**Background**

A growers' cooperative farms steep vineyards where the grass between the vines is still cut with hand-held machines. It wants a vineyard mowing robot that drives itself along the rows. The cooperative's own workshop has plain machines and will build and repair the robots, twenty a year.

**Goals**

- Cut a strip at least 650 mm wide, at any height from 40 to 100 mm. One person sets the height with a hand tool.
- Climb a 30 % slope and stand still on it, with 20 kg of load on the mower.
- Reach 1.4 m/s on level ground.
- Mow for 2.5 hours on one charge.
- Turn round at the row's end inside a circle of 5.5 m.
- Keep all wheels on the ground where the cross slope changes by 10 degrees along the machine.
- Let the mower come off with hand tools, so that the drive unit can serve other tools.
- Let one person push a dead robot out of the row.

**Constraints**

- At most 1.2 m wide and 2.0 m long when driving straight, and 1.3 m high.
- At most 200 kg without load.
- The batteries must suit the cooperative's 48 V chargers.
- The robot carries the cooperative's survey antennas: 174 mm across, 78 mm high, 0.43 kg, with a 5/8-11 UNC thread. The antenna needs a clear sky, and its mounting must take a knock of 50 N.
- The robot stops when it touches a person or a post. Stop buttons must be within reach at the mower and take a push of 200 N. The blades must stand still within 1 s of a stop.
- Blades are guarded against feet as ISO 5395 asks.
- It works in showers, wet grass and dust, over stones and roots.

## Design

**What a 30 % row asks of the wheels**

1. **Load case.** I take the brief's limits: 200 kg plus 20 kg of load. A 30 % slope is 16.7 degrees. The slope force is 220 × 9.81 × 0.287 = 620 N. Rolling drag on grass, at an assumed 0.06, adds 124 N.

2. **Layout.** A four-wheeled chassis with skid steering is the obvious rival. With a 0.97 m wheelbase and a grip of 0.6, scrubbing round takes 0.6 × 2,158 × 0.97 / 2 = 628 N m. Over a track of 0.89 m that is 706 N a side, on top of 372 N for the climb, and it tears the turf. I choose a two-wheeled traction unit with the mower trailing on two free wheels. It steers by wheel speed, and the mower is a separate unit anyway.

3. **Wheel drives.** Each wheel needs 744 / 2 × 0.21 = 78 N m.
   - A 1.5 N m motor through a 60:1 planetary gear at 94 % gives 85 N m; I rate it at 80, with a peak of 160.
   - At 430 degrees a second, a 420 mm tyre runs at 1.58 m/s.
   - The motor's 3.2 N m spring brake gives 192 N m at the wheel. The gear is rated for 160, so I count on that, against 65 needed.
   - The tyre's middle lies 75 mm outside the gear's flange. About 0.81 kN there tilts the flange with 61 N m. The gear's own taper roller bearings carry the wheel; their rating for tilt is to be confirmed.
   - The hub's dowel is pressed into the hub on the bench and slips into the gear's flange, so no press force passes the gear's bearings.

4. **Grip.** Both packs, 27 kg, lie ahead of the drive axle, to load the driven wheels.

**A joint that turns and twists but does not pitch**

5. **Hitch.** A ball would let the two-wheeled unit tip over. I use an upright 25 mm pin for yaw and a lengthwise 25 mm pin for roll, both in oil-soaked bronze bushes. Pitch stays rigid, so the mower holds the traction unit upright.

6. **Yaw range.** At 30 degrees the drive axle's middle runs on a radius of 1.86 m: atan(0.295 / 1.86) + asin(0.675 / 1.88) = 30 degrees. The bumper's outer corner then sweeps a circle of 4.9 m. Rubber buffers end the yaw there. Steel meets steel at 32.5 degrees, where the mower's side plate is still 31 mm from the drive tyre.

7. **Hitch load.** Both wheels at peak torque pitch the unit with 320 N m. The jaws' mid-planes are 154 mm apart, so each takes 2.1 kN. They are 6.35 mm S235 plates, tied by a web and welded to the frame's rear cross rails. The roll pin is weaker: 320 N m bend its 25 mm journal with up to 209 MPa, against S355's yield of 345. The notch at its shoulder and fatigue are still to be worked out.

**Three small cutters in a short deck**

8. **Cutters.** One blade for 650 mm needs 650 mm along the row. Three circles of 256 mm, the outer two 150 mm ahead, need 406 mm and cut 728 mm. Side by side at this spacing they would collide. Staggered, their centres are 280 mm apart and the tips pass 23 mm clear, while the cuts overlap by 20 mm.

9. **Cutter drive.** One 1.5 kW motor gives 4 N m at 3,600 rpm to all three spindles through two V-belts. Each bar carries two blades that swing back from a stone. A 4 N m spring brake on the middle spindle stops everything: with an estimated inertia of 0.007 kg m², 0.007 × 377 / 4 = 0.7 s.

10. **Cutting height.** Pins in holes are quick, but someone must hold up the deck. Two M12 rods lock themselves, and a toothed belt turns them together from one spanner. The price is 80 / 1.75 = 46 turns. The deck hangs ahead of its rods, so two rollers a side, 125 mm apart, take the overhang. With 55 kg placed 326 mm ahead of the rods, each carries 540 × 0.326 / 0.125 / 2 = 0.70 kN.

**Keeping current, signals and rain in their places**

11. **Energy.** Two 48 V, 30 Ah packs hold 2.88 kWh. At an estimated mean of 1,100 W that is 2.6 hours.

12. **Stopping.** Buttons, bumper, tilt switch, key switch and brake release feed a safety relay. It drops two contactors and sets the wheel and blade brakes without software. The bumper's cushion is 106 mm deep. Stopping in it from 0.8 m/s takes 0.8² / (2 × 0.106) = 3.0 m/s². If relay and brakes need an assumed 0.05 s to act, 40 mm are gone first and it takes 0.8² / (2 × 0.066) = 4.8 m/s². That asks for a grip of 4.8 / 9.81 / 0.75 = 0.65 on the drive wheels, a little less as weight shifts forward, and for foam squeezed flat. Wet grass won't give that, so the robot must keep below 0.8 m/s near people and posts: the bumper's usable travel and braking tests set the limit, lower still downhill.

13. **Leads.** Power and signals leave by two M23 plugs at the hitch, loop over both hitch axes and run along the mower's beam. The hood's own loom ends in four plugs behind the front hatch; with these pulled and its six bolts out, the hood lifts off.

14. **Antenna.** A 15.9 mm square mast holds it 310 mm over the head, above the 208 mm of lidar and pedestal. A 50 N knock at its top gives 17.9 N m at the brace's bolt hole, the mast's weakest section, or about 41 MPa against a yield of 240.

**Making twenty a year**

Twenty a year pays for no dies, so shapes come from flat sheet, stock sections and bar.

- Traction frame: S235 square tube, 31.75 × 2.2 mm, sawn and welded. Gear seats are bored once their grass collars are welded on; the hitch jaws are reamed in line after welding.
- Hood and neck: 5052 aluminium, 1.9 mm, laser cut, folded, TIG welded. Head lid: folded stainless 304.
- Mower carrier and deck: S355 sheet, laser cut and folded, welded with an S235 front beam and spindle tray.
- Yaw pin, stub axles and spindles: C45, turned. Roll pin: S355, turned.
- Wheel hubs, pulleys, spindle housings: 6061, turned.
- Sliders and mast saddle: acetal, milled. Lidar pedestal: ASA, printed.
- Bought: motors, gears, brakes, wheels, bearings, belts, packs, controllers, sensors, plugs.

**Assembly and service**

1. Weld, finish and coat the frames, hood and deck.
2. Bolt in the wheel drives; strap in the packs; fit the electronics plate on rubber mounts.
3. Build neck, head and mast onto the hood. Lower it, then plug in loom and packs through the hatch. Fit the drive wheels.
4. Build the spindles into the deck, then motor, belts, brake and covers.
5. Slide the deck into the carrier and hang it on its rods. Fit the two free wheels.
6. Couple with the yaw pin, plug in, test the stops, and fit the blades last. Before a centre bolt's lock goes on, snip one end of it twice, 5 mm deep and 14 mm apart. With the bolt tight and a flat of its head facing this tongue, bend the tongue onto the flat.

**Check against the brief**

- Cut 650 mm: met, 728 mm.
- Height 40 to 100 mm by hand tool: met, 35 to 115 mm.
- 30 % slope with load: holding torque met, 160 N m a wheel against 65. Climbing is to be tested: 80 N m against 78 leaves only the motors' short peak for more drag than assumed. Grip is to be tested too: about three quarters of the weight rests on the drive wheels, which asks for at least 620 / 1,550 = 0.4, and more as weight shifts downhill.
- 1.4 m/s: met, 1.58 m/s, though only clear of people and posts.
- 2.5 hours: to be tested; it rests on the 1,100 W estimate and on emptying the packs. A mean above 1,150 W needs larger ones.
- 5.5 m circle: met, 4.9 m.
- 10 degrees of twist: met with the mower in line, 15 degrees. Full twist at full yaw is to be tested.
- Mower off with hand tools: met; one nut, one pin, two plugs and, once the mower's end has its brake lever, that lever's cable. Each half then stands on two wheels and must be propped first, on level ground, with timbers and wedges from a kit that isn't in the model yet. The traction unit needs them ahead of and behind its axle, 95 mm high under the frame's end rails; the mower is nose-heavy and needs them only ahead, 180 mm high under its front beam.
- Pushing a dead robot: **missed on slopes**, where nothing holds it once the knob at the hitch has freed both wheel brakes. On the level the pushing effort is to be tested. Freed on a 30 % slope, 200 kg pull with 563 N: the locking knob must become a lever at each end that brakes when let go, and the way out is downhill. Over 100 m of row that puts up to 56 kJ into the two wheel brakes; whether they bear the heat is to be tested. The levers' places and their cables' way past the hitch are still to be worked out.
- Size: met; 1,051 mm wide over the axle ends, 1,742 mm long, 1,088 mm high.
- 200 kg: to be confirmed by weighing. The pieces add up to about 171 kg, and the brake levers, pressure edges, button posts, rear apron, skirts and parts to let the deck rise asked for here must share the 29 kg left.
- 48 V chargers: only the nominal voltage is shown to match. The cooperative must still name their end voltage, plug and current, for which the socket's fuse allows 30 A, and say whether they start on a socket that a diode keeps dead.
- Antenna: thread met. The mast takes the knock; the head lid under it is to be tested. The sky is clear: the whip aerial stands 116 mm from the antenna's axis and ends level with its underside. With its bracket 160 mm higher, the whip would rise 82 mm above the antenna's top. Reception is to be tested. The whip hides about 3 degrees of the lidar's view to the rear, and its bracket some of the view downward there.
- Stop on touch: **missed at the sides and rear**, where nothing senses a touch. Pressure edges there must feed the safety relay; the width limit leaves them 74 mm a side, and how they are carried past the wheels and the hitch is still to be worked out. Ahead it is to be tested, and from less than 0.8 m/s. Posts line every row, so the controller holds a speed limit set by braking tests there too, with a lower one downhill.
- Stop buttons: **missed for a standing user**. There is one on each side of the mower, but only 361 mm up at the lowest cut, so a user must stoop. The buttons must rise to a standing user's hand, on posts whose height and footing are still to be worked out for 200 N. Under 200 N on the cap's edge the bracket is worst at its foot, with 200 × 53 / 67.8 = 156 MPa against S235's 235. The deck sheet under it is to be tested.
- Blades still within 1 s: 0.7 s estimated, to be tested.
- ISO 5395 foot guarding: **missed at the rear**, where the deck is open behind the middle cutter. Nobody may approach from behind, or turn the height screws, before the blades stand still. A rear apron must reach below the blades and still clear the ground. A stiff one as wide as the deck, 25 mm up, would dip by (475 + 379) × sin 5° = 74 mm when a wheel drops into a rut and the mower rolls by 5 degrees about the other wheel; the deck's sides already run that risk at the lowest cut. An apron that gives way to the ground, and how clippings then leave, are still to be worked out. At the highest cut the sides and the front apron stand 105 mm off the ground, which lets a toe under, 15 mm from the blades: **missed** there too. They need skirts that follow the ground.
- Stones and roots: **missed at low cuts**. The traction unit clears 100 mm, but the deck's sides and apron only 25 mm at the lowest cut, and the deck does not float over bumps. It must be made to rise on its rods.
- Showers and dust: to be tested. The hood sheds rain but breathes through the gap round its belly pan, 240 mm under the electronics. The mower box's gasket also needs a trial.
- Twenty a year in the cooperative's workshop: not shown. Plain machines saw, turn and weld; laser cutting, printing and plating must be bought in, and the hours for each robot added up.
- Driving itself along the rows: lidar, satellite receiver and inertial unit are in; the software must still be written and tested.

To be load-tested before release: the strength of the deck and hood sheets is unproven, and so is the hold of the blade carriers' centre bolts, which have right-hand threads, under braking. Braking could unscrew them, so a sheet lock ties each bolt to its carrier: its sides grip the carrier, and a tongue snipped free in one end is bent onto the bolt's head. Uncut, the end can't bend, because the folded sides run the lock's full length.

The model that follows has no brake levers, pressure edges, button posts, rear apron, skirts or floating deck yet. I hold its release for all of them.

design.py (build123d, millimetres) builds the pieces and their assembly, and ends with product, the parts list, where each made piece names the folder of its shop programs. Its other words: bodies: what moves as one, the first standing still; joins: how the copies of a body hold; joints: a tree, each at 0 in the pose drawn; stops: copies that meet at the end of a range; couples: gears, screws, belts and cables; rolls: how it runs on the floor; cables: drawn only; order: each copy with the way it comes from, and how far; show: about six seconds of the product at work; along: threaded on before the wire is fixed; carries: the load of its use; yearly: how many are made in a year; spec: the ratings, loads, sizes and flows of such a product; drives: what moves each axis; tools: tool points with their payload. Part 1 of 6:

FILE: design.py
"""Vineyard mowing robot: a two-wheeled traction unit with a three-spindle mower trailing on a yaw and roll hitch.

x is across, y is the way of travel, z is up. The traction unit's places count from the floor under the
drive axle, the mower's from the floor under its own axle.
"""
import math
from functools import cache

from build123d import *


# ---------------------------------------------------------------- stock
GAUGE_20, GAUGE_18, GAUGE_16, GAUGE_14, GAUGE_13, GAUGE_11, GAUGE_10 = 0.91, 1.21, 1.52, 1.9, 2.28, 3.04, 3.42  # sheet thicknesses
LIGHT_PLATE, PLATE, MEDIUM_PLATE, HEAVY_PLATE = 4.76, 6.35, 7.94, 9.53
SEAM = 0.3  # gap between two flanges that meet at a corner
TUBE, TUBE_WALL, TUBE_R = 31.75, 2.2, 3  # square frame tube
VENT_D = 4  # vents a closed tube for welding
PITCH = {3: 0.5, 4: 0.7, 5: 0.8, 6: 1, 8: 1.25, 10: 1.5, 12: 1.75, 16: 2, 20: 2.5}  # ISO coarse threads
CLEAR = {3: 3.4, 4: 4.5, 5: 5.5, 6: 6.6, 8: 9, 10: 11, 12: 13.5}  # clearance holes
CLINCH = {4: (5.4, 7.9, 2), 5: (6.4, 8.7, 2), 6: (8.7, 11, 4)}  # self-clinching nuts: shank, body, height
RIVET_NUT_HOLE, RIVET_NUT_RISE = 9, 1.5  # M6 blind rivet nut
CENTRE_D = 4  # centre holes
PANEL_HOLE = 22.3  # IEC 60947-5-1 panel hole
SIDES = (-1, 1)
RUNNING = 0.1  # clearance round the moving part of a bought unit
CAP_HEAD = {3: (5.5, 2.5), 4: (7, 3), 5: (8.5, 4), 6: (10, 5), 8: (13, 6)}  # ISO 4762: head, key
BUTTON_HEAD = {4: (7.6, 2.5), 5: (9.5, 3), 6: (10.5, 4)}  # ISO 7380: head, key
SPANNER = {4: 7, 5: 8, 6: 10, 8: 13, 10: 16, 12: 18, 16: 24, 20: 30}
BOLT_HEAD = {6: 4, 8: 5.3, 10: 6.4, 12: 7.5}  # ISO 4017
LOCK_NUT = {4: (3.2, 5), 5: (4.7, 6.2), 6: (5.2, 7), 8: (6.8, 9.2), 10: (8.4, 11.4), 16: (14.8, 19.6), 20: (18, 24)}  # self-locking nuts of regular height: hexagon, over all
WASHER = {6: (6.4, 12, 1.6), 8: (8.4, 16, 1.6), 12: (13, 24, 2.5), 16: (17, 30, 3), 20: (21, 37, 3)}  # ISO 7089
LARGE_WASHER = {6: (6.4, 18, 1.6), 8: (8.4, 24, 2), 12: (13, 37, 3)}  # ISO 7093

# ---------------------------------------------------------------- wheels
DRIVE_TYRE_D, DRIVE_TYRE_W, DRIVE_TRACK = 420, 114, 890
LUGS, LUG_H, LUG_W, LUG_ANGLE = 14, 16, 15, 45  # lugs on each side of the tread
LUG_SECTIONS = ((-7, 22, 0.5), (18, 23, 0.3), (40, 35, 3), (50, 54, 7), (DRIVE_TYRE_W / 2, 32, 12))  # from the middle, root and top under the tread's radius
SUPPORT_TYRE_D, SUPPORT_TYRE_W, SUPPORT_TRACK = 400, 100, 950
BLOCKS, TREAD_BLOCK, TREAD_ROWS, ROW_ANGLE, CROWN_R = 42, (23, 20, 4), 7, 14, 54  # diamond blocks in each row
BEAD_D, RIM_W, RIM_T = 202, 62, 2.5  # 2.50 x 8 rim
AXLE_Z, SUPPORT_Z = DRIVE_TYRE_D / 2, SUPPORT_TYRE_D / 2
WHEELBASE = 970

# ---------------------------------------------------------------- hood
HOOD_T = GAUGE_14
HOOD_HALF, HOOD_TOP_HALF = 355, 165
HOOD_SILL, HOOD_KNEE, HOOD_TOP = 100, 337, 572
HOOD_REAR, HOOD_LEAN = -160, 10  # the top's rear edge, and the lean of the face under it
HOOD_FRONT = 450
HOOD_SCREW_Y = (-170, 240, 400)  # a spanner reaches each with the wheels on
HOOD_SLOT, HOOD_NOTCH = 122, (166, 300)  # clear the grass collars and the hitch (width, top)
SPARE_HOLE_D, SPARE_HOLE_X, SPARE_HOLE_DROP = 6, 155, (36, 95)  # for tool brackets; plugs shut them
KEY_SWITCH_DROP, CHARGE_DROP, CHARGE_SCREWS, CHARGE_NOSE = 66, 137, 52, (18, 36)
ISOLATOR_DROP, RESET_X = 55, 80
HATCH, HATCH_DROP, HATCH_LAP = (430, 280), 250, 18  # the opening through which the packs and the hood's plugs are reached
HATCH_FOAM, HATCH_SEAT = 3, 2  # the hatch's gasket, free and squeezed
BUMPER, BUMPER_RAIL, BUMPER_Z = (1000, 60, 120), 14, 130  # as wide as the drive tyres, level with the frame's front rail
BUMPER_SCREW_X, BUMPER_SCREW_UP, BUMPER_THREAD, BUMPER_LEAD_X, BUMPER_HOLE = (-250, -100, 100, 250), 17, 12, 290, 20
HOOD_GROMMET_Y = -30

# ---------------------------------------------------------------- traction frame
FRAME_HALF = HOOD_HALF - HOOD_T - RIVET_NUT_RISE
FRAME_REAR, FRAME_MID, FRAME_FRONT = -195, 127, 448
FRAME_LOW, FRAME_TOP = 104, 328
RAIL_X, LOW_Z, TOP_Z = FRAME_HALF - TUBE / 2, FRAME_LOW + TUBE / 2, FRAME_TOP - TUBE / 2
POST_Y = (FRAME_REAR + TUBE / 2, FRAME_MID - TUBE / 2)
LOWER_CROSS_Y = (POST_Y[0], 150, FRAME_FRONT - TUBE / 2)
CROSS_L, POST_L = 2 * (FRAME_HALF - TUBE), FRAME_TOP - FRAME_LOW - 2 * TUBE
PAN_HALF, PAN_REAR, PAN_FRONT, DRAIN_D = 345, -236, 442, 10
DRIVE_PLATE_W, DRIVE_X = 160, FRAME_HALF - 4 - PLATE  # DRIVE_X: the plate's inner face
COLLAR_D, COLLAR_WALL, COLLAR_L = 114.3, 2.2, 46

# ---------------------------------------------------------------- wheel drive
GEAR_RATIO = 60
GEAR_SPIGOT, GEAR_FLANGE, GEAR_PCD, GEAR_BODY, GEAR_L = 100, 145, 135, 115, 103
OUTPUT_D, OUTPUT_PILOT, OUTPUT_PCD, OUTPUT_FACE = 80, 40, 63, 29  # output flange after ISO 9409-1-63-4-M6, with three more M6 between the four
OUTPUT_ANGLES, OUTPUT_THREAD, OUTPUT_PIN, OUTPUT_PIN_L = range(45, 360, 45), 12, 6, 16  # the dowel, ground to h6, lies at 0 degrees
OUTPUT_PIN_DEEP, OUTPUT_PIN_PLAY = 8, 0.01  # the dowel slips into the flange's H7 hole and stays clear of its floor
MOTOR_SQUARE, MOTOR_SPIGOT, MOTOR_PCD, MOTOR_SHAFT, MOTOR_L = 80, 70, 90, 19, 112.5  # 80 mm servo flange
MOTOR_KEY = (6, 2.5, 25)  # DIN 6885: width, height over the shaft, length
BRAKE_D, BRAKE_L, RELEASE_ARM, ENCODER_D, ENCODER_L = 76, 32, 80, 46, 22
HUB_L, HUB_BARREL, HUB_BORE, HUB_FLOOR, HUB_PILOT_L = 45, 92, 78, 10, 5
HUB_PILOT = OUTPUT_PILOT - 0.1  # leaves room for pilot and dowel to enter the flange together
HUB_PIN_HOLE, HUB_PIN_MOUTH = OUTPUT_PIN - 0.03, 7  # the dowel is pressed into the hub on the bench, down onto an anvil in the hub's bore
HUB_FLANGE, HUB_FLANGE_T, WHEEL_PILOT, WHEEL_PILOT_L, WHEEL_PCD, DISC_T = 138, 18, 85, 3.5, 115, 4  # rims of 4 x 115, centre bore 85
GEAR_FLANGE_T, GEAR_NOSE, ADAPTER_L, CARRIER_L, MOTOR_FLANGE_T, MOTOR_SHAFT_L = 12, 22, 18, 50, 8, 35
WHEEL_FACE = DRIVE_X + OUTPUT_FACE + HUB_L

# ---------------------------------------------------------------- battery and electrics
PACK = (175, 290, 205)
PACK_X, PACK_Y, PAD_T, PAD_SQUEEZE = 89, 282, 3, 0.6
BATTERY_TRAY, BATTERY_TRAY_T, TRAY_EAR = (362, 299, 30), GAUGE_18, 30  # leaves 3 round each pack
STRAP_W, STRAP_Y, STRAP_SCREW_X = 40, 75, 198
TRAY_Z = FRAME_LOW + TUBE
PACK_Z = TRAY_Z + BATTERY_TRAY_T + PAD_T - PAD_SQUEEZE
MOUNT_D, MOUNT_H, MOUNT_X = 20, 15, 220  # rubber mounts
SHELF_HALF, SHELF_REAR, SHELF_FRONT, SHELF_T = 270, -190, 125, GAUGE_13  # the electronics plate
SHELF_Z = FRAME_TOP + RIVET_NUT_RISE + MOUNT_H
SHELF_TOP = SHELF_Z + SHELF_T
MOTOR_LEAD_X = 145
SHELF_GROMMETS, SHELF_HOLE = ((-MOTOR_LEAD_X, 0), (MOTOR_LEAD_X, 0), (100, -110)), 40  # an M23 plug passes each grommet
PLUG_PLATE, PLUG_PLATE_Y, PLUG_PLATE_EDGE = (278, 240), (174, 374), 36  # beside the packs: the sockets' x and z, its ends, and its edge from the sockets
PLUG_Y = (207, 260, 304, 348)  # isolator, charging, stop circuit and head
# bought units: size, and the spacing of the tapped M4 holes in their undersides (0: one row)
WHEEL_CONTROLLER = ((200, 140, 58), (180, 120))
CONTACTOR = ((52, 66, 62), (0, 54))
FUSE_HOLDER = ((110, 36, 30), (90, 0))
BRANCH_FUSE = ((76, 28, 24), (60, 0))
CONVERTER = ((130, 90, 38), (110, 0))
SAFETY_RELAY = ((100, 110, 23), (0, 90))
RESISTOR = ((165, 40, 22), (145, 0))
PRECHARGE = ((40, 80, 30), (0, 64))
TILT_SWITCH = ((44, 30, 20), (32, 0))
COMPUTER = ((190, 130, 55), (170, 110))
NETWORK_SWITCH = ((272, 50, 45), (262, 34))
RADIO = ((112, 90, 55), (90, 0))
INERTIAL_UNIT = ((60, 26, 9), (46, 0))
BLADE_CONTROLLER = ((75, 110, 40), (0, 90))
ON_SHELF = {
    "Wheel controller": (WHEEL_CONTROLLER, [(0, 45)]),
    "Contactor": (CONTACTOR, [(140, 78), (205, 62)]),
    "Fuse holder": (FUSE_HOLDER, [(-190, 75)]),
    "Charge fuse": (BRANCH_FUSE, [(-212, 35)]),
    "Converter fuse": (BRANCH_FUSE, [(-212, -1)]),
    "Mower fuse": (BRANCH_FUSE, [(212, -12)]),
    "Converter": (CONVERTER, [(-190, -68)]),
    "Safety relay": (SAFETY_RELAY, [(190, -105)]),
    "Braking resistor": (RESISTOR, [(-175, -140)]),
    "Precharge unit": (PRECHARGE, [(-85, -72)]),
    "Charge diode": (BRANCH_FUSE, [(-140, -175)]),
    "Tilt switch": (TILT_SWITCH, [(110, -168)]),
}
BOARD, BOARD_HOLES, BOARD_HOLE_D, BOARD_R = (100, 76, 1.6), (90, 66), 3.2, 3
BOARD_AT, STANDOFF_D, STANDOFF_L = (10, -100), 4.2, 10
BOARD_ROW, OUTPUT_X = 32, (-27, -9, 9, 27)  # two rows of terminal blocks: the outputs in one,
TRUNK_X, BUTTON_X, FINE_PITCH = -18, (9, 27), 3.5  # and supply, bus and stop loops in the other
PLUGS = {12: (10, 15, 34), 23: (14, 27, 50), 40: (18, 46, 70)}  # M12, M23 and M40 connectors: socket's length, plug's diameter and length
PANEL_SOCKETS, SOCKET_FLANGE_T, SOCKET_L = {23: (24, 31), 40: (40, 50)}, 3, 24  # thread and flange of a panel socket
TERMINAL_D, TERMINAL_H, UNIT_THREAD = 14, 14, 9

# ---------------------------------------------------------------- neck, head and mast (y counts from the head's middle)
HEAD_Y, HEAD_TOP = 100, 700
HEAD_HALF, HEAD_END_HALF, HEAD_RIM, HEAD_PLATE = 228, 125, 50, 132
HEAD_LONG, HEAD_SIDE = 300, 150  # half lengths over all, and of the straight sides
HEAD_T, NECK_T = GAUGE_16, GAUGE_14
NECK_HALF, NECK_LONG, NECK_FOOT, NECK_LIP = 160, 232, 26, 32
NECK_SCREW = (143, NECK_LONG + 15)
HEAD_SCREW_Y, HEAD_SCREW_DROP = 100, 32
PANEL, PANEL_SCREWS, PANEL_DROP, WINDOW = (124, 94, 3), (80, 74), 57, (90, 52)
ROCKER, ROCKER_AT, NETWORK_Z = (13, 19.2), (146, 41), 48  # heights over the hood
NECK_GROMMET = (-165, 32)  # along the head, and over the hood
COMPUTER_Y = 30
MAST, MAST_L, MAST_Y = 15.875, 296, -260
MAST_PAD, MAST_PAD_Y = (200, 58, GAUGE_10), -265  # spreads a knock on the mast over the lid
BRACE_W, BRACE_H, BRACE_L, BRACE_R, BRACE_SCREW_X, BRACE_BOLT_Z = 16, 42, 82, 12, (45, 78), 31
STUD_AF, STUD_HEX, STUD_D, STUD_PITCH, STUD_L, STUD_FOOT = 22.225, 14, 15.875, 25.4 / 11, 19, 16  # 5/8-11 UNC survey thread
DOME_D, DOME_RIM, DOME_H = 174, 40, 78
DOME_FACETS, DOME_FACET_R, DOME_FACET_LEAN = 6, 84, 22  # flats round the cap's rim
AERIAL_Z, AERIAL_AT, AERIAL_L = 812, (31, 104), 198  # the whip ends level with the antenna's underside
AERIAL_BRACKET, SADDLE, SADDLE_SCREWS = (-39, 73, 120, 26), (76, 22, 16), 58
LIDAR_Y, LIDAR_D, LIDAR_BANDS, LIDAR_PINS = 150, 100, (19, 62, 15), 76
PEDESTAL_H, PEDESTAL_WALL, PEDESTAL_TOP, PEDESTAL_PCD, LIDAR_LEAD = 112, 3.2, 6, 82, (0, -26)
LEAD_HOLE = 20  # an M12 plug passes it
RADIO_AT, INERTIAL_AT, HEAD_GROMMET_AT = (132, -155), (-48, -70), (-24, -205)
RADIO_SEAM, MAST_TIE_Z = 30, 835  # under the radio's lid; the tie that holds the antenna's lead
RECEIVER, FLAT_AERIAL, FLAT_AERIAL_AT = (52, 46, 23), (72, 40, 12), (20, 128)  # y, and up the flank from the knee

# ---------------------------------------------------------------- hitch
HITCH_Y, HITCH_YAW, YAW_LIMIT, ROLL_LIMIT = -295, -5, 30, 15
HITCH_V = WHEELBASE + HITCH_Y  # the yaw axis, from the mower's axle
PIN_D, PIN_PLAY, PIN_HEAD, PIN_HEAD_T, PIN_THREAD_L = 25, 0.04, 34, 6, 30
BUSH_OD, BUSH_FLANGE, BUSH_T, BUSH_L = 32, 39, 3.5, 20  # ISO 2795 flanged bush
BARREL_D, BARREL_WALL, END_PLAY, JAW_PLAY = 44.45, 6.35, 0.3, 1  # end play on a turned pin, and between the welded jaws
BARREL_L = POST_L - 2 * PLATE - 2 * BUSH_T - JAW_PLAY
BARREL_Z = FRAME_LOW + TUBE + PLATE + BUSH_T
JAW_HALF, JAW_NOSE, JAW_LAP = 80, 28, 26
WEB_T, WEB_REACH, WEB_WING = LIGHT_PLATE, 40, (106, 28, 70)  # from the yaw axis to the web's face; its wings: half width, height at the tip and at the root
CHEEK_T = GAUGE_13  # the cheeks brace the wings and close the hood's notch
SOCKET_X, SOCKET_Z = 54, 262
RELEASE_AT = (SOCKET_X, -56)  # under the right socket: the knob that frees the wheel brakes
YAW_RING, READER, READER_HOLE, READER_Z = (44.8, 60, 10), ((42, 18, 9), (32, 0)), 16, 272  # the magnet ring on the yaw barrel, and its reader on the web
ROLL_BARREL_V = 414
ROLL_JOURNAL = BARREL_L + 2 * BUSH_T + END_PLAY
ROLL_STUB = HITCH_V - (ROLL_BARREL_V + BARREL_L + BUSH_T)  # from the pin's shoulder to the yaw axis
STOP_PLATE_Z, STOP_WAIST, STOP_WING_W, STOP_RIB = 150, 32, 68, (52, 10)
YAW_BUFFER_X, YAW_LAND, YAW_SOLID, STOP_ARM_W = 92, (60, 76), 32.5, 28  # the yaw buffers give until a land of the plate's arm lies on the web
ROLL_SOLID = 17  # the buffers give until the beam lies on the stop plate's wings

# ---------------------------------------------------------------- mower carrier
SIDE_T, SIDE_X = GAUGE_10, 412
SIDE_TOP, TAB_V, TAB_W, NEAR_FLANGE = 430, (-110, -40), 72, 20
SIDE_HEEL, SIDE_KEEL, KEEL_V = (-150, 194), 100, (-30, 200)
BEAM, BEAM_WALL, BEAM_R = (50.8, 101.6), 2.2, 4
BEAM_V, BEAM_Z, BEAM_LAND, TOP_FLANGE_END = 420, 190, 6, 28
INNER_X = SIDE_X - SIDE_T
ROLL_Z = BEAM_Z + BEAM[1] / 2
GUSSET, GUSSET_SNIP = (100, 105), 8  # along the beam and along the side plate
STUB_FLANGE, STUB_FLANGE_T, STUB_SHOULDER, STUB_D, STUB_PLAY, STUB_THREAD_L = 50, 6, 26, 20, 0.05, 28
STUB_OFFSET, SUPPORT_HUB, STUB_PILOT, STUB_PILOT_L, STUB_FLATS = 18, 70, 20, 3, 41
GUIDE_V, GUIDE_Z, GUIDE_T, GUIDE_DEEP, GUIDE_PLAY = 120, (104, 350), GAUGE_11, 24, 0.8
ROLLER_D, ROLLER_W, ROLLER_PLAY, ROLLER_Z = 30, 9, 0.6, (125, 250)  # the rollers take the deck's overhang
ROLLER_COLLAR, ROLLER_RACE, ROLLER_STUD_L = (17, 3), 18, 18
SLIDER_W, SLIDER_Z, SLIDER_BOLT_Z, SLIDER_SINK, SLIDER_HOLE = 29, (145, 230), (172, 208), (19, 12), 6.2  # the sliders guide it sideways only
LIFT = 80  # cutting height 35 to 115
STOP_BLOCK = (20, 24)  # along and across the channel
GUIDE_STOP_Z = (SLIDER_Z[0] - STOP_BLOCK[0] / 2, SLIDER_Z[1] + LIFT + STOP_BLOCK[0] / 2)
ROD_X, ROD_V, ROD_TOP, ROD_L = 359, -76, 446, 265
TAB_BUSH = (18, 20, 17, 26, 1)  # bore, outside, length, flange and its thickness
HEAD_AF, HEAD_HEX, HEAD_JOURNAL = 22.225, 10, 17.3
SLEEVE_L = 12.6  # takes the washer's thrust past the bush to the tab
NUT_BLOCK, BLOCK_SCREW = (36, 40, 26), (12, 14)
LEAD_NUT_D, LEAD_NUT_L, LEAD_NUT_FLANGE, LEAD_NUT_T, PRESS = 18, 31, 22, 3, 0.05
SYNC_Z, SYNC_TEETH, SYNC_OD, SYNC_W = 198, 30, 27.9, 9  # HTD 3M
SYNC_FACE, SYNC_FLANGE, SYNC_HUB, SYNC_BACK = 10.3, (32, 1.2), (19.9, 9), 1.2
STEADY_Z, STEADY_W, STEADY_FOOT, STEADY_BOLTS = 211, 56, 48, (28, 32)  # a bearing for each rod's lower end; its bolts' spacing and drop
STEADY_BUSH = (20, 23, 7, 30, 1.5)  # bore, outside, length, flange and its thickness
TENSIONER_D, TENSIONER_L, TENSIONER_X, TENSIONER_V, TENSIONER_SLOT = 20, 16, 35, -9.5, 40  # from the right rod; it takes up 4 of the belt, and 7 at most

# ---------------------------------------------------------------- cutter deck
DECK_T, TRAY_T, SKIRT_T = GAUGE_14, GAUGE_14, GAUGE_11
DECK_HALF, DECK_Z, LIP_V, WALL_V, WALL_TOP, WALL_RETURN = 382, 228, -102, -45, 291, 16
DECK_FRONT, DECK_CORNER, SKIRT_Z, SKIRT_HEEL = 395, 70, 25, 100  # apron, corners and sides end 10 under the blades and 5 under the lowest bolts
SKID_W, SKID_RISE, ROLLER_LUG = 25, 30, (18, 30)  # the apron's upturned lip; half widths of the upper roller's lug
DECK_INSIDE, CORNER_V = DECK_HALF - SKIRT_T, DECK_FRONT - DECK_CORNER
FLOOR_Z, LIP_BOLT_X = 156, 129
MIDDLE_V, OUTER_X, OUTER_V = 100, 236, 250
CUTTER_V = 336  # the motor stands behind the box
COVER_OPENING, COVER_R, COVER_LAP, COVER_X, COVER_SCREWS = (134, 100), 25, (8, 20), 209, 124  # a cover over each outer pulley
BLADE_Z, BLADE_PIVOT = 35, 72  # two blades swing on each carrier and give way to a stone; they cut a circle of 256
BLADE_W, BLADE_T, BLADE_REACH, BLADE_EDGE, BLADE_BEVEL = 34, GAUGE_11, 55, 42, 30
BLADE_BOLT_HEAD, BLADE_SHOULDER, BLADE_BOLT_L = (22, 4), (12, 3.5), 16
CARRIER_W, CARRIER_T, CARRIER_Z = 36, LIGHT_PLATE, BLADE_Z + BLADE_SHOULDER[1]
LOCK_W, LOCK_LAP, LOCK_T = 24, 4, GAUGE_20  # ties a carrier's centre bolt to the carrier
BACKING_D, SPIGOT_D, SPIGOT_AF, SPIGOT_L, SPIGOT_PLAY = 36, 15, 12, 7.4, 0.2
BEARING_BORE, BEARING_OD, BEARING_W, INNER_RING, SPACER_D, SPACER_L = 20, 47, 14, 28.6, 25, 21  # ISO 15 6204
BEARING_Z, BEARING_STACK = 127, 2 * BEARING_W + SPACER_L  # spindle heights count from the lower bearing's underside
SPINDLE_NECK, SPINDLE_COLLAR, MIDDLE_COLLAR_L, OUTER_COLLAR_L = 18, 25, 55, 15
SPINDLE_FOOT = CARRIER_Z + CARRIER_T + GAUGE_11 - BEARING_Z
SEAT_L, STUB_END_D, KEY = 56, 15, (16, 5, 3)  # DIN 6885 key: length, section, depth in the shaft
SHAFT_GROOVE, BORE_GROOVE = (19, 1.3), (49.5, 1.85)  # DIN 471 and DIN 472
HOUSING_D, HOUSING_TOP, HOUSING_LIP, HOUSING_MOUTH = 56, 55, 10, 38
SEAL_D, SEAL_W, SEAL_DEEP = 40, 7, 7.3  # DIN 3760 seal on the spindle's collar
HOUSING_FLANGE, HOUSING_FLANGE_T, HOUSING_PCD, HOUSING_ANGLES, HOUSING_RING = 88, 10, 76, (70, 110, 250, 290), (92, 72)
HOUSING_FLOAT, BELT_SLACK, BELT_TAKE_UP = 1, 4, 8  # a jack screw slides each outer housing outward, to tighten its belt
JACK_LUG, JACK_GAP, JACK_RISE, JACK_L = (24, 24), 14, 14, 30  # its lug, the lug's gap to the housing, its height over the tray, its length
PULLEY_D, PULLEY_L, PULLEY_HUB, PULLEY_HUB_L, GROOVE_Z = 75, 38, 36, 10, (18, 30)
GROOVE_TOP, GROOVE_DEEP, GROOVE_ANGLE, BELT_H = 9.7, 9, 34, 6  # ISO 4183 section Z
CUTTER_SQUARE, CUTTER_H, CUTTER_FLANGE_T, CUTTER_PCD, CUTTER_PILOT, CUTTER_SHAFT_L = 110, 185, 9, 130, 95, 40  # 110 mm servo flange
CUTTER_COWL, CUTTER_FINS, CUTTER_TERMINALS = 40, 24, (26, 60, 44)
MOTOR_PLATE, MOTOR_PLATE_SCREWS, MOTOR_OPENING = (160, 112, 12.7), (138, 84), 84
BLADE_BRAKE_D, BLADE_BRAKE_H, BLADE_BRAKE_SHOULDER, BLADE_BRAKE_PCD, BLADE_BRAKE_ANGLES = 90, 50, 40, 72, (90, 210, 330)
BRAKE_PLATE, BRAKE_PLATE_SCREWS, BRAKE_OPENING = (130, 106), (112, 76), 94
BRAKE_HUB, BRAKE_SPACER, BRAKE_DISC = (24, 20), (15.5, 22, 12), (64, 6)  # the disc floats on a hexagon hub

# ---------------------------------------------------------------- box, tower and stop buttons
BOX_T, BOX_HALF, BOX_V, BOX_DEEP, BOX_H = GAUGE_14, 106, 158, 120, 218
BOX_FOOT, BOX_SCREW = 24, (119, (24, 84))
LID_FLANGE, LID_SCREW_Z = 20, (32, 170)
GASKET_T, GASKET_SEAT, GASKET_W = 5, 3.3, 10  # foam under the lid, squeezed by a third
BOX_ENTRY_V, BOX_ENTRY_Z, RIGHT_ENTRY_Z, VENT_AT = 16, (171, 152, 133, 61), 32, (60, 172)
MOTOR_ENTRY_V, MOTOR_ENTRY_Z = (36, 54, 72, 90), 34  # low in the left wall: the thermistor's lead and the three phases
CONTROLLER_AT, BOX_BOARD_AT = (68, 110), (60, 112)  # on the side walls: from the near face, and up
TOWER_V, TOWER_D, TOWER_PCD, TOWER_TIERS = 96, 40, 28, (16, 44, 45, 43, 12)
DECK_TIES, BEAM_TIES = ((-257, 350), (185, 375)), (-300, -170)
BUTTON_COLLAR, BUTTON_CAP, BUTTON_RISE = (29.5, 11), (40, 19), 39
STOP_T = GAUGE_11
STOP_X, STOP_V, STOP_H, STOP_TOP, STOP_APRON, STOP_FOOT, STOP_SCREW = 311, 230, 94, (44, 60), 38, 28, (11, 46)
STOP_CHAMFER, STOP_CAN, GLAND = 11, 40, (12, 10)  # the apron's lower corners; the sealed can round the contacts, and a lead's gland

UP, DOWN, RIGHT, LEFT, AHEAD, BACK = (0, 0, 1), (0, 0, -1), (1, 0, 0), (-1, 0, 0), (0, 1, 0), (0, -1, 0)
STANDING, HANGING = (Align.CENTER, Align.CENTER, Align.MIN), (Align.CENTER, Align.CENTER, Align.MAX)


# ================================================================ features
def on(point, way=UP, across=None):
    """The place at point whose z points along way."""
    across = across or (AHEAD if abs(way[0]) > 0.9 else UP if way[0] and not way[2] else RIGHT)
    return Plane(origin=point, x_dir=across, z_dir=way).location


def circle_of(diameter, angles):
    return [(diameter / 2 * math.cos(math.radians(a)), diameter / 2 * math.sin(math.radians(a))) for a in angles]


def pattern_of(spacing, centre=(0, 0)):
    """The corners of a hole pattern; a spacing of 0 leaves one row."""
    xs, ys = ([-s / 2, s / 2] if s else [0] for s in spacing)
    return [(centre[0] + x, centre[1] + y) for x in xs for y in ys]


def rod(d, start, end, mode=Mode.ADD):
    """A round boss or bore along z."""
    with Locations((0, 0, min(start, end))):
        Cylinder(d / 2, abs(end - start), align=STANDING, mode=mode)


def hexagon(across_flats, start, end, mode=Mode.ADD):
    with BuildSketch(Plane.XY.offset(start)) as section:
        RegularPolygon(across_flats / 2, 6, major_radius=False)
    extrude(section.sketch, amount=end - start, mode=mode)


def turned(profile, mode=Mode.ADD):
    """Revolves an outline of (diameter, z) corners about z."""
    with BuildSketch(Plane.XZ) as section:
        Polygon(*[(d / 2, z) for d, z in profile], align=None)
    revolve(section.sketch, Axis.Z, mode=mode)


def centre_hole(z, inward):
    """60 degrees, for the tailstock."""
    turned([(0, z), (CENTRE_D, z), (0, z + inward * CENTRE_D / 2 / math.tan(math.radians(30)))], Mode.SUBTRACT)


def pierce(d, points, way=UP, reach=10):
    """Holes through a wall that lies within reach of the points."""
    with Locations(*[on((*p, 0)[:3], way) for p in points]):
        Cylinder(d / 2, 2 * reach, mode=Mode.SUBTRACT)


def drill_depth(size, depth):
    """A blind thread is drilled three pitches deeper."""
    return depth + 3 * PITCH[size]


def tap(size, depth, points, way=UP):
    """Blind tapped holes whose mouths look along way."""
    core, floor = size - PITCH[size], -drill_depth(size, depth)
    with BuildPart() as hole:
        turned([(0, 0), (size, 0), (size, -depth), (core, -depth), (core, floor), (0, floor - core / 2 * math.tan(math.radians(20)))])
    with Locations(*[on((*p, 0)[:3], way) for p in points]):
        add(hole.part, mode=Mode.SUBTRACT)


def folded(t, inward, *panels, radius=None):
    """Sheet t thick, folded with an inside radius of t. Each panel is given by its sharp corners, all on one face of
    the sheet; the first has its metal toward inward, and each flange begins with the edge that it is bent from."""
    radius, panels = radius or t, [[Vector(p) for p in panel] for panel in panels]
    sides = [list(zip(panel, panel[1:] + panel[:1])) for panel in panels]
    facing = [sum((a.cross(b) for a, b in edges), Vector()).normalized() for edges in sides]
    inside = [[n.cross(b - a).normalized() for a, b in edges] for n, edges in zip(facing, sides)]
    metal = [facing[0] * math.copysign(1, facing[0].dot(Vector(inward)))]
    setback, bends = [[0] * len(edges) for edges in sides], []

    def shared(one, other):
        way = (one[1] - one[0]).normalized()
        low, high = sorted((p - one[0]).dot(way) for p in other)
        low, high = max(low, 0), min(high, (one[1] - one[0]).length)
        in_line = all((p - one[0]).cross(way).length < 1e-4 for p in other)
        return (one[0] + way * low, one[0] + way * high) if in_line and high - low > 1 else None

    for i in range(1, len(panels)):
        j, k = next((j, k) for j in range(i) for k, edge in enumerate(sides[j]) if shared(edge, sides[i][0]))
        out, onward = -inside[j][k], inside[i][0]
        angle, hinge = math.acos(out.dot(onward)), out.cross(onward).normalized()
        arm = radius + t if onward.dot(metal[j]) > 0 else -radius
        metal.append(metal[j] * math.cos(angle) + hinge.cross(metal[j]) * math.sin(angle))
        setback[j][k] = setback[i][0] = abs(arm) * math.tan(angle / 2)
        bends.append((i, j, k, angle, hinge, arm))
    free = [(i, k) for i, edges in enumerate(sides) for k in range(len(edges)) if not setback[i][k]]
    for i, k in free:
        for j, m in free:
            if i != j and shared(sides[i][k], sides[j][m]):
                setback[i][k] = t * math.tan(math.radians(metal[i].get_angle(metal[j])) / 2) + SEAM / 2
    flats = []
    for panel, ways, backs in zip(panels, inside, setback):
        cosines = [ways[k - 1].dot(ways[k]) for k in range(len(panel))]
        flats.append([p + (ways[k - 1] * (backs[k - 1] - c * backs[k]) + ways[k] * (backs[k] - c * backs[k - 1])) / (1 - c * c) for k, (p, c) in enumerate(zip(panel, cosines))])
    solids = [Solid.extrude(Face(Wire.make_polygon(flat)), n * t) for flat, n in zip(flats, metal)]
    for i, j, k, angle, hinge, arm in bends:
        start, end = flats[j][k], flats[j][(k + 1) % len(flats[j])]
        notch = (end - start).normalized() * t / 2  # corner relief, where two bends meet
        edge = (start + notch * bool(setback[j][k - 1]), end - notch * bool(setback[j][(k + 1) % len(flats[j])]))
        a, b = shared(edge, [edge[0] + hinge * (p - edge[0]).dot(hinge) for p in flats[i][:2]])
        section = Face(Wire.make_polygon([a, b, b + metal[j] * t, a + metal[j] * t]))
        solids.append(Solid.revolve(section, math.degrees(angle), Axis(a + metal[j] * arm, hinge)))
    add(solids[0].fuse(*solids[1:], tol=1e-5))


def flange(a, b, reach):
    """The corners of a plain flange on the edge from a to b."""
    a, b, reach = Vector(a), Vector(b), Vector(reach)
    return [a, b, b + reach, a + reach]


def strip(half_width, section):
    """The panels of a sheet that has one section of (y, z) corners all along x."""
    return [[(-half_width, *a), (half_width, *a), (half_width, *b), (-half_width, *b)] for a, b in zip(section, section[1:])]


def box_tube(width, height, wall, corner, length):
    with BuildSketch() as section:
        RectangleRounded(width, height, corner)
        RectangleRounded(width - 2 * wall, height - 2 * wall, corner - wall, mode=Mode.SUBTRACT)
    extrude(section.sketch, amount=length / 2, both=True)


def belt_line(wheels):
    """The closed line round wheels of (x, y, radius), anticlockwise; one of negative radius presses on its back."""
    runs = []
    for (*a, r), (*b, next_r) in zip(wheels, wheels[1:] + wheels[:1]):
        span = Vector(b) - Vector(a)
        outward = span.normalized().rotate(Axis.Z, -math.degrees(math.acos((r - next_r) / span.length)))
        runs.append((Vector(a) + outward * r, Vector(b) + outward * next_r))
    with BuildLine(mode=Mode.PRIVATE) as line:
        for (start, end), (onward, _) in zip(runs, runs[1:] + runs[:1]):
            Line(start, end)
            TangentArc(end, onward, tangent=end - start)
    return line.wire()


# ================================================================ traction frame
SIX, FOUR = range(0, 360, 60), range(45, 360, 90)
LOWER_RAIL_L, LOWER_RAIL_Y = FRAME_FRONT - FRAME_REAR, (FRAME_FRONT + FRAME_REAR) / 2
UPPER_RAIL_L, UPPER_RAIL_Y = FRAME_MID - FRAME_REAR, (FRAME_MID + FRAME_REAR) / 2


def frame_tube(length, hole_d=0, holes=()):
    """Along z, with its holes in the wall at +x."""
    with BuildPart() as tube:
        box_tube(TUBE, TUBE, TUBE_WALL, TUBE_R, length)
        if holes:
            pierce(hole_d, [(TUBE / 2, 0, z) for z in holes], RIGHT)
    return tube.part


@cache
def make_lower_side_rail():
    return frame_tube(LOWER_RAIL_L, RIVET_NUT_HOLE, [y - LOWER_RAIL_Y for y in HOOD_SCREW_Y])


@cache
def make_upper_side_rail():
    return frame_tube(UPPER_RAIL_L)


@cache
def make_lower_cross_rail():
    return frame_tube(CROSS_L, VENT_D, [0])


@cache
def make_upper_cross_rail():
    return frame_tube(CROSS_L, RIVET_NUT_HOLE, [-MOUNT_X, MOUNT_X])


@cache
def make_post():
    return frame_tube(POST_L, VENT_D, [0])


@cache
def make_drive_plate():
    with BuildPart() as plate:
        with BuildSketch():
            with Locations((0, (FRAME_LOW + FRAME_TOP) / 2 - AXLE_Z)):
                Rectangle(DRIVE_PLATE_W, POST_L)
            Circle(GEAR_SPIGOT / 2, mode=Mode.SUBTRACT)  # H7, for the gear's spigot
            with PolarLocations(GEAR_PCD / 2, 6):
                Circle(CLEAR[6] / 2, mode=Mode.SUBTRACT)
        extrude(amount=PLATE)
    return plate.part


@cache
def make_grass_collar():
    with BuildPart() as collar:
        with BuildSketch():
            Circle(COLLAR_D / 2)
            Circle(COLLAR_D / 2 - COLLAR_WALL, mode=Mode.SUBTRACT)
        extrude(amount=COLLAR_L)
    return collar.part


@cache
def make_belly_pan():
    with BuildPart() as pan:
        with BuildSketch():
            with Locations((0, (PAN_REAR + PAN_FRONT) / 2)):
                RectangleRounded(2 * PAN_HALF, PAN_FRONT - PAN_REAR, 6)
            with Locations(*[(s * (PAN_HALF - 60), y + 50) for s in SIDES for y in LOWER_CROSS_Y[:2]]):
                Circle(DRAIN_D / 2, mode=Mode.SUBTRACT)
        extrude(amount=-GAUGE_20)
    return pan.part


@cache
def make_hitch_jaw():
    root, shoulder = FRAME_REAR + JAW_LAP - HITCH_Y, WEB_REACH - 10
    with BuildPart() as jaw:
        with BuildSketch() as outline:
            Polygon((-JAW_HALF, root), (-JAW_HALF, shoulder), (-JAW_NOSE, -JAW_NOSE), (JAW_NOSE, -JAW_NOSE), (JAW_HALF, shoulder), (JAW_HALF, root), align=None)
            fillet(outline.vertices().filter_by_position(Axis.Y, -JAW_NOSE, shoulder), 20)
            Circle(PIN_D / 2, mode=Mode.SUBTRACT)
        extrude(amount=PLATE)
    return jaw.part


WEB_H = POST_L - 2 * PLATE
CHEEK_L = FRAME_REAR - HITCH_Y - WEB_REACH - WEB_T


@cache
def make_hitch_web():
    """y counts from the sockets."""
    (tip, tip_h, root_h), foot = WEB_WING, FRAME_LOW + TUBE + PLATE - SOCKET_Z
    half = [(tip, foot), (tip, foot + tip_h), (JAW_HALF, foot + root_h), (JAW_HALF, foot + WEB_H)]
    with BuildPart() as web:
        with BuildSketch() as outline:
            Polygon(*half, *[(-x, y) for x, y in half[::-1]], align=None)
            fillet([v for v in outline.vertices() if v.Y < 0], 4)
            with GridLocations(2 * SOCKET_X, 0, 2, 1):
                Circle(PANEL_SOCKETS[23][0] / 2 + 0.2, mode=Mode.SUBTRACT)
            with Locations(RELEASE_AT):
                Circle(PANEL_HOLE / 2, mode=Mode.SUBTRACT)
            with Locations((0, READER_Z - SOCKET_Z)):
                Circle(READER_HOLE / 2, mode=Mode.SUBTRACT)
                with GridLocations(*READER[1], 2, 1):
                    Circle(CLEAR[4] / 2, mode=Mode.SUBTRACT)
        extrude(amount=-WEB_T)
    return web.part


@cache
def make_hitch_cheek():
    with BuildPart() as cheek:
        Box(CHEEK_L, WEB_H, CHEEK_T, align=HANGING)
    return cheek.part


HUB_OUTSIDE = [(HUB_PILOT - 1, -HUB_PILOT_L), (HUB_PILOT, 0.5 - HUB_PILOT_L), (HUB_PILOT, 0), (HUB_BARREL - 2, 0), (HUB_BARREL, 1),
               (HUB_BARREL, HUB_L - HUB_FLANGE_T), (HUB_FLANGE - 2, HUB_L - HUB_FLANGE_T), (HUB_FLANGE, HUB_L - HUB_FLANGE_T + 1)]
HUB_WHEEL_SIDE = [(WHEEL_PILOT - 1.2, HUB_L + WHEEL_PILOT_L), (WHEEL_PILOT - 0.2, HUB_L + WHEEL_PILOT_L - 0.5), (WHEEL_PILOT - 0.2, HUB_L), (HUB_FLANGE - 2, HUB_L), (HUB_FLANGE, HUB_L - 1)]
HUB_THROUGH = 25
HUB_INSIDE = [(HUB_BORE + 1, HUB_L + WHEEL_PILOT_L), (HUB_BORE, HUB_L + WHEEL_PILOT_L - 0.5), (HUB_BORE, HUB_FLOOR), (HUB_THROUGH, HUB_FLOOR)]


@cache
def make_wheel_hub():
    with BuildPart() as hub:
        turned([*HUB_OUTSIDE, *HUB_WHEEL_SIDE[::-1], *HUB_INSIDE, (HUB_THROUGH, -HUB_PILOT_L)])
        pierce(CLEAR[6], [(x, y, HUB_FLOOR / 2) for x, y in circle_of(OUTPUT_PCD, OUTPUT_ANGLES)], reach=HUB_FLOOR / 2)
        with Locations(on((OUTPUT_PCD / 2, 0, 0), DOWN)):
            CounterSinkHole(HUB_PIN_HOLE / 2, HUB_PIN_MOUTH / 2, HUB_FLOOR, 90)  # reamed, to grip the dowel
        pierce(10, [(x, y, HUB_L - HUB_FLANGE_T / 2) for x, y in circle_of(WHEEL_PCD, FOUR)], reach=HUB_FLANGE_T / 2)  # tapped M10
    return hub.part


# ================================================================ battery and electronics bay
@cache
def make_battery_tray():
    x, y, h = BATTERY_TRAY[0] / 2, BATTERY_TRAY[1] / 2, BATTERY_TRAY[2]
    with BuildPart() as tray:
        folded(BATTERY_TRAY_T, UP, [(-x, -y, 0), (x, -y, 0), (x, y, 0), (-x, y, 0)],
               *[flange((s * x, -y, 0), (s * x, y, 0), (0, 0, h - BATTERY_TRAY_T)) for s in SIDES],
               *[flange((s * x, 12 - y, h - BATTERY_TRAY_T), (s * x, y - 12, h - BATTERY_TRAY_T), (s * TRAY_EAR, 0, 0)) for s in SIDES],
               *[flange((-x, s * y, 0), (x, s * y, 0), (0, 0, h - 8)) for s in SIDES])
        pierce(CLINCH[6][0], [(*p, h) for p in pattern_of((2 * STRAP_SCREW_X, 2 * STRAP_Y))], reach=3)
    return tray.part


@cache
def make_battery_pad():
    with BuildPart() as pad:
        with BuildSketch():
            RectangleRounded(2 * PACK_X + PACK[0] - 4, PACK[1] - 4, 5)
        extrude(amount=PAD_T)
    return pad.part


@cache
def make_battery_strap():
    """Its y lies across the two packs."""
    leg, foot, drop = BATTERY_TRAY[0] / 2, BATTERY_TRAY[0] / 2 + TRAY_EAR, TRAY_Z + BATTERY_TRAY[2] - PACK_Z - PACK[2]
    with BuildPart() as strap:
        folded(GAUGE_16, UP, *strip(STRAP_W / 2, [(-foot, drop), (-leg, drop), (-leg, 0), (leg, 0), (leg, drop), (foot, drop)]))
        pierce(CLEAR[6], [(0, s * STRAP_SCREW_X, drop) for s in SIDES])
    return strap.part


SHELF_UNIT_HOLES = [p for (_, spacing), spots in ON_SHELF.values() for spot in spots for p in pattern_of(spacing, spot)]
SHELF_MOUNTS = [(s * MOUNT_X, y) for s in SIDES for y in POST_Y]


@cache
def make_electronics_plate():
    with BuildPart() as plate:
        with BuildSketch():
            with Locations((0, (SHELF_REAR + SHELF_FRONT) / 2)):
                RectangleRounded(2 * SHELF_HALF, SHELF_FRONT - SHELF_REAR, 8)
            for d, points in ((CLEAR[6], SHELF_MOUNTS), (CLEAR[4], SHELF_UNIT_HOLES), (STANDOFF_D, pattern_of(BOARD_HOLES, BOARD_AT)), (SHELF_HOLE, SHELF_GROMMETS)):
                with Locations(*points):
                    Circle(d / 2, mode=Mode.SUBTRACT)
        extrude(amount=SHELF_T)
    return plate.part


PLUG_SIZES = (40, 23, 23, 23)


@cache
def make_plug_plate():
    """x and z count from its row of sockets; its leg lies against the side rail."""
    leg, (rear, front) = FRAME_HALF - TUBE - PLUG_PLATE[0], PLUG_PLATE_Y
    with BuildPart() as plate:
        folded(GAUGE_16, DOWN, *[flange((leg, rear, 0), (leg, front, 0), reach) for reach in ((-leg - PLUG_PLATE_EDGE, 0, 0), (0, 0, LOW_Z - PLUG_PLATE[1]))])
        for size, y in zip(PLUG_SIZES, PLUG_Y):
            pierce(PANEL_SOCKETS[size][0] + 0.4, [(0, y)])
    return plate.part


@cache
def make_io_board():
    with BuildPart() as board:
        with BuildSketch():
            RectangleRounded(*BOARD[:2], BOARD_R)
            with GridLocations(*BOARD_HOLES, 2, 2):
                Circle(BOARD_HOLE_D / 2, mode=Mode.SUBTRACT)
        extrude(amount=BOARD[2])
    return board.part


# ================================================================ hood (z counts from its top)
SILL, KNEE = HOOD_SILL - HOOD_TOP, HOOD_KNEE - HOOD_TOP
HOOD_SECTION = [(-HOOD_HALF, SILL), (-HOOD_HALF, KNEE), (-HOOD_TOP_HALF, 0), (HOOD_TOP_HALF, 0), (HOOD_HALF, KNEE), (HOOD_HALF, SILL)]
NECK_SCREWS = pattern_of((2 * NECK_SCREW[0], 2 * NECK_SCREW[1]), (0, HEAD_Y))
SPARE_HOLES = [(s * SPARE_HOLE_X, -drop) for s in SIDES for drop in SPARE_HOLE_DROP]


@cache
def make_hood_shell():
    def facet(a, b):
        rear = [(x, HOOD_REAR + z * math.tan(math.radians(HOOD_LEAN)), z) for x, z in (a, b)]
        return [rear[0], (a[0], HOOD_FRONT, a[1]), (b[0], HOOD_FRONT, b[1]), rear[1]]

    with BuildPart() as shell:
        folded(HOOD_T, DOWN, *[facet(HOOD_SECTION[i], HOOD_SECTION[j]) for i, j in ((2, 3), (2, 1), (1, 0), (3, 4), (4, 5))])
        with BuildSketch(Plane.YZ):
            with Locations((0, AXLE_Z - HOOD_TOP)):
                Circle(HOOD_SLOT / 2)
                Rectangle(HOOD_SLOT, AXLE_Z, align=(Align.CENTER, Align.MAX))
            with Locations(*[(y, LOW_Z - HOOD_TOP) for y in HOOD_SCREW_Y]):
                Circle(CLEAR[6] / 2)
        extrude(amount=HOOD_HALF + 1, both=True, mode=Mode.SUBTRACT)
        pierce(CLINCH[6][0], NECK_SCREWS)
        pierce(CLEAR[4], pattern_of(COMPUTER[1], (0, HEAD_Y + COMPUTER_Y)))
        pierce(30, [(0, HOOD_GROMMET_Y)])
    return shell.part


@cache
def make_hood_rear():
    stretch = 1 / math.cos(math.radians(HOOD_LEAN))
    with BuildPart() as rear:
        with BuildSketch() as face:
            Polygon(*[(x, z * stretch) for x, z in HOOD_SECTION[::-1]], align=None)
            fillet(face.vertices(), 2 * HOOD_T)
            with Locations((0, (HOOD_NOTCH[1] - HOOD_TOP) * stretch)):
                RectangleRounded(HOOD_NOTCH[0], HOOD_TOP, 8, align=(Align.CENTER, Align.MAX), mode=Mode.SUBTRACT)
            with Locations(*SPARE_HOLES):
                Circle(SPARE_HOLE_D / 2, mode=Mode.SUBTRACT)
            with Locations((0, -KEY_SWITCH_DROP)):
                Circle(PANEL_HOLE / 2, mode=Mode.SUBTRACT)
            with Locations((0, -CHARGE_DROP)):
                RectangleRounded(CHARGE_NOSE[0] + 1, CHARGE_NOSE[1] + 1, 2, mode=Mode.SUBTRACT)
                with GridLocations(0, CHARGE_SCREWS, 1, 2):
                    Circle(CLEAR[4] / 2, mode=Mode.SUBTRACT)
        extrude(amount=HOOD_T)
    return rear.part


HATCH_SCREWS = [(k * (HATCH[0] + HATCH_LAP) / 2, s * (HATCH[1] + HATCH_LAP) / 2 - HATCH_DROP) for k in (-1, 0, 1) for s in SIDES]
BUMPER_SCREWS = [(x, BUMPER_Z + BUMPER_SCREW_UP - HOOD_TOP) for x in BUMPER_SCREW_X]

@cache
def make_hood_front():
    with BuildPart() as front:
        with BuildSketch() as face:
            Polygon(*HOOD_SECTION[::-1], align=None)
            fillet(face.vertices(), 2 * HOOD_T)
            with Locations((0, -ISOLATOR_DROP), (-RESET_X, -ISOLATOR_DROP)):
                Circle(PANEL_HOLE / 2, mode=Mode.SUBTRACT)
            with Locations(*BUMPER_SCREWS):
                Circle(CLEAR[6] / 2, mode=Mode.SUBTRACT)
            with Locations((-BUMPER_LEAD_X, BUMPER_SCREWS[0][1])):
                Circle(BUMPER_HOLE / 2, mode=Mode.SUBTRACT)
            with Locations((0, -HATCH_DROP)):
                RectangleRounded(*HATCH, 10, mode=Mode.SUBTRACT)
            with Locations(*HATCH_SCREWS):
                Circle(CLINCH[5][0] / 2, mode=Mode.SUBTRACT)
        extrude(amount=HOOD_T)
    return front.part


def hatch_outline():
    with BuildSketch(mode=Mode.PRIVATE) as outline:
        with Locations((0, -HATCH_DROP)):
            RectangleRounded(HATCH[0] + 2 * HATCH_LAP, HATCH[1] + 2 * HATCH_LAP, HATCH_LAP / 2)
        with Locations(*HATCH_SCREWS):
            Circle(CLEAR[5] / 2, mode=Mode.SUBTRACT)
    return outline.sketch


@cache
def make_battery_hatch():
    with BuildPart() as hatch:
        extrude(hatch_outline(), amount=HOOD_T)
    return hatch.part


@cache
def make_hatch_gasket():
    with BuildPart() as gasket:
        with BuildSketch():
            add(hatch_outline())
            with Locations((0, -HATCH_DROP)):
                RectangleRounded(*HATCH, 10, mode=Mode.SUBTRACT)
        extrude(amount=-HATCH_FOAM)
    return gasket.part


# ================================================================ neck and head
NECK_TOP_HALF, NECK_FLARE, NECK_H = HEAD_HALF - HEAD_T, HEAD_TOP - HEAD_RIM - HOOD_TOP, HEAD_TOP - HEAD_T - HOOD_TOP
NECK_SIDE = HEAD_SIDE - 8  # half length of the flared sides at their top
FLARE = math.atan2(NECK_TOP_HALF - NECK_HALF, NECK_FLARE)
NECK_ENTRY = (NECK_HALF + NECK_GROMMET[1] * math.tan(FLARE), *NECK_GROMMET)
NECK_ENTRY_WAY = (math.cos(FLARE), 0, -math.sin(FLARE))
HEAD_SCREW_Z = HEAD_TOP - HEAD_SCREW_DROP


@cache
def make_neck_tray():
    x, y = NECK_HALF, NECK_LONG - NECK_T + 0.5  # it meets the walls in their bends
    with BuildPart() as tray:
        folded(NECK_T, UP, [(-x, -y, 0), (x, -y, 0), (x, y, 0), (-x, y, 0)],
               *[[(s * x, -y, 0), (s * x, y, 0), (s * NECK_TOP_HALF, NECK_SIDE - 3, NECK_FLARE), (s * NECK_TOP_HALF, 3 - NECK_SIDE, NECK_FLARE)] for s in SIDES],
               *[flange((s * NECK_TOP_HALF, 3 - NECK_SIDE, NECK_FLARE), (s * NECK_TOP_HALF, NECK_SIDE - 3, NECK_FLARE), (0, 0, NECK_LIP)) for s in SIDES])
        pierce(CLINCH[5][0], [(x, y, HEAD_SCREW_Z - HOOD_TOP) for x, y in pattern_of((2 * NECK_TOP_HALF, 2 * HEAD_SCREW_Y))], RIGHT)
        pierce(CLEAR[4], pattern_of(COMPUTER[1], (0, COMPUTER_Y)))
        pierce(44, [(0, HOOD_GROMMET_Y - HEAD_Y)])  # clears the hood's grommet
        pierce(LEAD_HOLE, [NECK_ENTRY], NECK_ENTRY_WAY)
    return tray.part


def neck_wall():
    """The wall's outer face lies on y = 0 and looks toward -y; two ears close the neck's corners."""
    x, toe = NECK_HALF, NECK_HALF - 6
    ears = [[(s * x, 0, 3), (s * x, 0, NECK_H), (s * (NECK_TOP_HALF - 1), NECK_LONG - NECK_SIDE, NECK_H), (s * (NECK_TOP_HALF - 1), NECK_LONG - NECK_SIDE, NECK_FLARE)] for s in SIDES]
    folded(NECK_T, AHEAD, [(-x, 0, NECK_T), (x, 0, NECK_T), (x, 0, NECK_H), (-x, 0, NECK_H)], flange((-toe, 0, NECK_T), (toe, 0, NECK_T), (0, -NECK_FOOT, 0)), *ears)
    pierce(CLEAR[6], [(s * NECK_SCREW[0], NECK_LONG - NECK_SCREW[1]) for s in SIDES])


@cache
def make_neck_rear():
    with BuildPart() as wall:
        neck_wall()
        with BuildSketch(Plane.XZ):
            with Locations(ROCKER_AT):
                Rectangle(*ROCKER)
            with Locations(*pattern_of(NETWORK_SWITCH[1], (0, NETWORK_Z))):
                Circle(CLEAR[4] / 2)
        extrude(amount=-NECK_T, mode=Mode.SUBTRACT)
    return wall.part


@cache
def make_neck_front():
    with BuildPart() as wall:
        neck_wall()
    return wall.part


PEDESTAL_SCREWS = [(x, y + LIDAR_Y) for x, y in circle_of(PEDESTAL_PCD, FOUR)]
LID_GROMMETS = [HEAD_GROMMET_AT, (LIDAR_LEAD[0], LIDAR_Y + LIDAR_LEAD[1])]
LID_UNIT_HOLES = pattern_of(RADIO[1], RADIO_AT) + pattern_of(INERTIAL_UNIT[1], INERTIAL_AT)


@cache
def make_head_lid():
    half = [(HEAD_END_HALF, -HEAD_LONG, 0), (HEAD_HALF, -HEAD_SIDE, 0), (HEAD_HALF, HEAD_SIDE, 0), (HEAD_END_HALF, HEAD_LONG, 0)]
    top = half + [(-x, y, 0) for x, y, _ in half[::-1]]
    with BuildPart() as lid:
        folded(HEAD_T, DOWN, top, flange(top[-1], top[0], (0, 0, -HEAD_PLATE)), *[flange(a, b, (0, 0, -HEAD_RIM)) for a, b in zip(top, top[1:])])
        pierce(CLEAR[8], [(0, MAST_Y)])
        pierce(CLEAR[5], PEDESTAL_SCREWS + [(x, MAST_Y) for x in BRACE_SCREW_X])
        pierce(CLEAR[4], LID_UNIT_HOLES)
        pierce(LEAD_HOLE, LID_GROMMETS)
        pierce(CLEAR[5], [(*p, -HEAD_SCREW_DROP) for p in pattern_of((2 * HEAD_HALF, 2 * HEAD_SCREW_Y))], RIGHT)
        with BuildSketch(Plane.XZ.offset(HEAD_LONG)):
            with Locations((0, -PANEL_DROP)):
                RectangleRounded(*WINDOW, 5)
                with GridLocations(*PANEL_SCREWS, 2, 2):
                    Circle(CLEAR[4] / 2)
        extrude(amount=-HEAD_T, mode=Mode.SUBTRACT)
    return lid.part


@cache
def make_service_panel():
    with BuildPart() as panel:
        with BuildSketch():
            RectangleRounded(*PANEL[:2], 5)
            with GridLocations(*PANEL_SCREWS, 2, 2):
                Circle(CLEAR[4] / 2, mode=Mode.SUBTRACT)
        extrude(amount=PANEL[2])
    return panel.part


MAST_THREAD = 20


@cache
def make_mast():
    with BuildPart() as mast:
        with BuildSketch():
            Rectangle(MAST, MAST)
        extrude(amount=MAST_L)
        tap(8, MAST_THREAD, [(0, 0, 0)], DOWN)
        tap(8, MAST_THREAD, [(0, 0, MAST_L)])
        pierce(CLEAR[5], [(0, 0, BRACE_BOLT_Z)], RIGHT)
    return mast.part


@cache
def make_mast_pad():
    with BuildPart() as pad:
        with BuildSketch():
            with Locations((0, MAST_PAD_Y - MAST_Y)):
                RectangleRounded(*MAST_PAD[:2], 8)
            Circle(CLEAR[8] / 2, mode=Mode.SUBTRACT)
            with Locations(*[(x, 0) for x in BRACE_SCREW_X]):
                Circle(CLEAR[5] / 2, mode=Mode.SUBTRACT)
        extrude(amount=-MAST_PAD[2])
    return pad.part


@cache
def make_mast_brace():
    with BuildPart() as brace:
        folded(GAUGE_11, UP, flange((0, -BRACE_W / 2, 0), (0, BRACE_W / 2, 0), (BRACE_L, 0, 0)), flange((0, -BRACE_W / 2, 0), (0, BRACE_W / 2, 0), (0, 0, BRACE_H)), radius=BRACE_R)
        pierce(CLEAR[5], [(x - MAST / 2, 0) for x in BRACE_SCREW_X])
        pierce(CLEAR[5], [(0, 0, BRACE_BOLT_Z)], RIGHT)
    return brace.part


STUD_UPPER = [(STUD_D - 3, STUD_HEX + STUD_L), (STUD_D, STUD_HEX + STUD_L - 1.5), (STUD_D, STUD_HEX)]
STUD_LOWER = [(6.4, -STUD_FOOT), (8, 0.8 - STUD_FOOT), (8, 0)]
STUD_RELIEFS = ((12.6, 4), (6.2, 2.5))  # diameter and width, above and below the hexagon
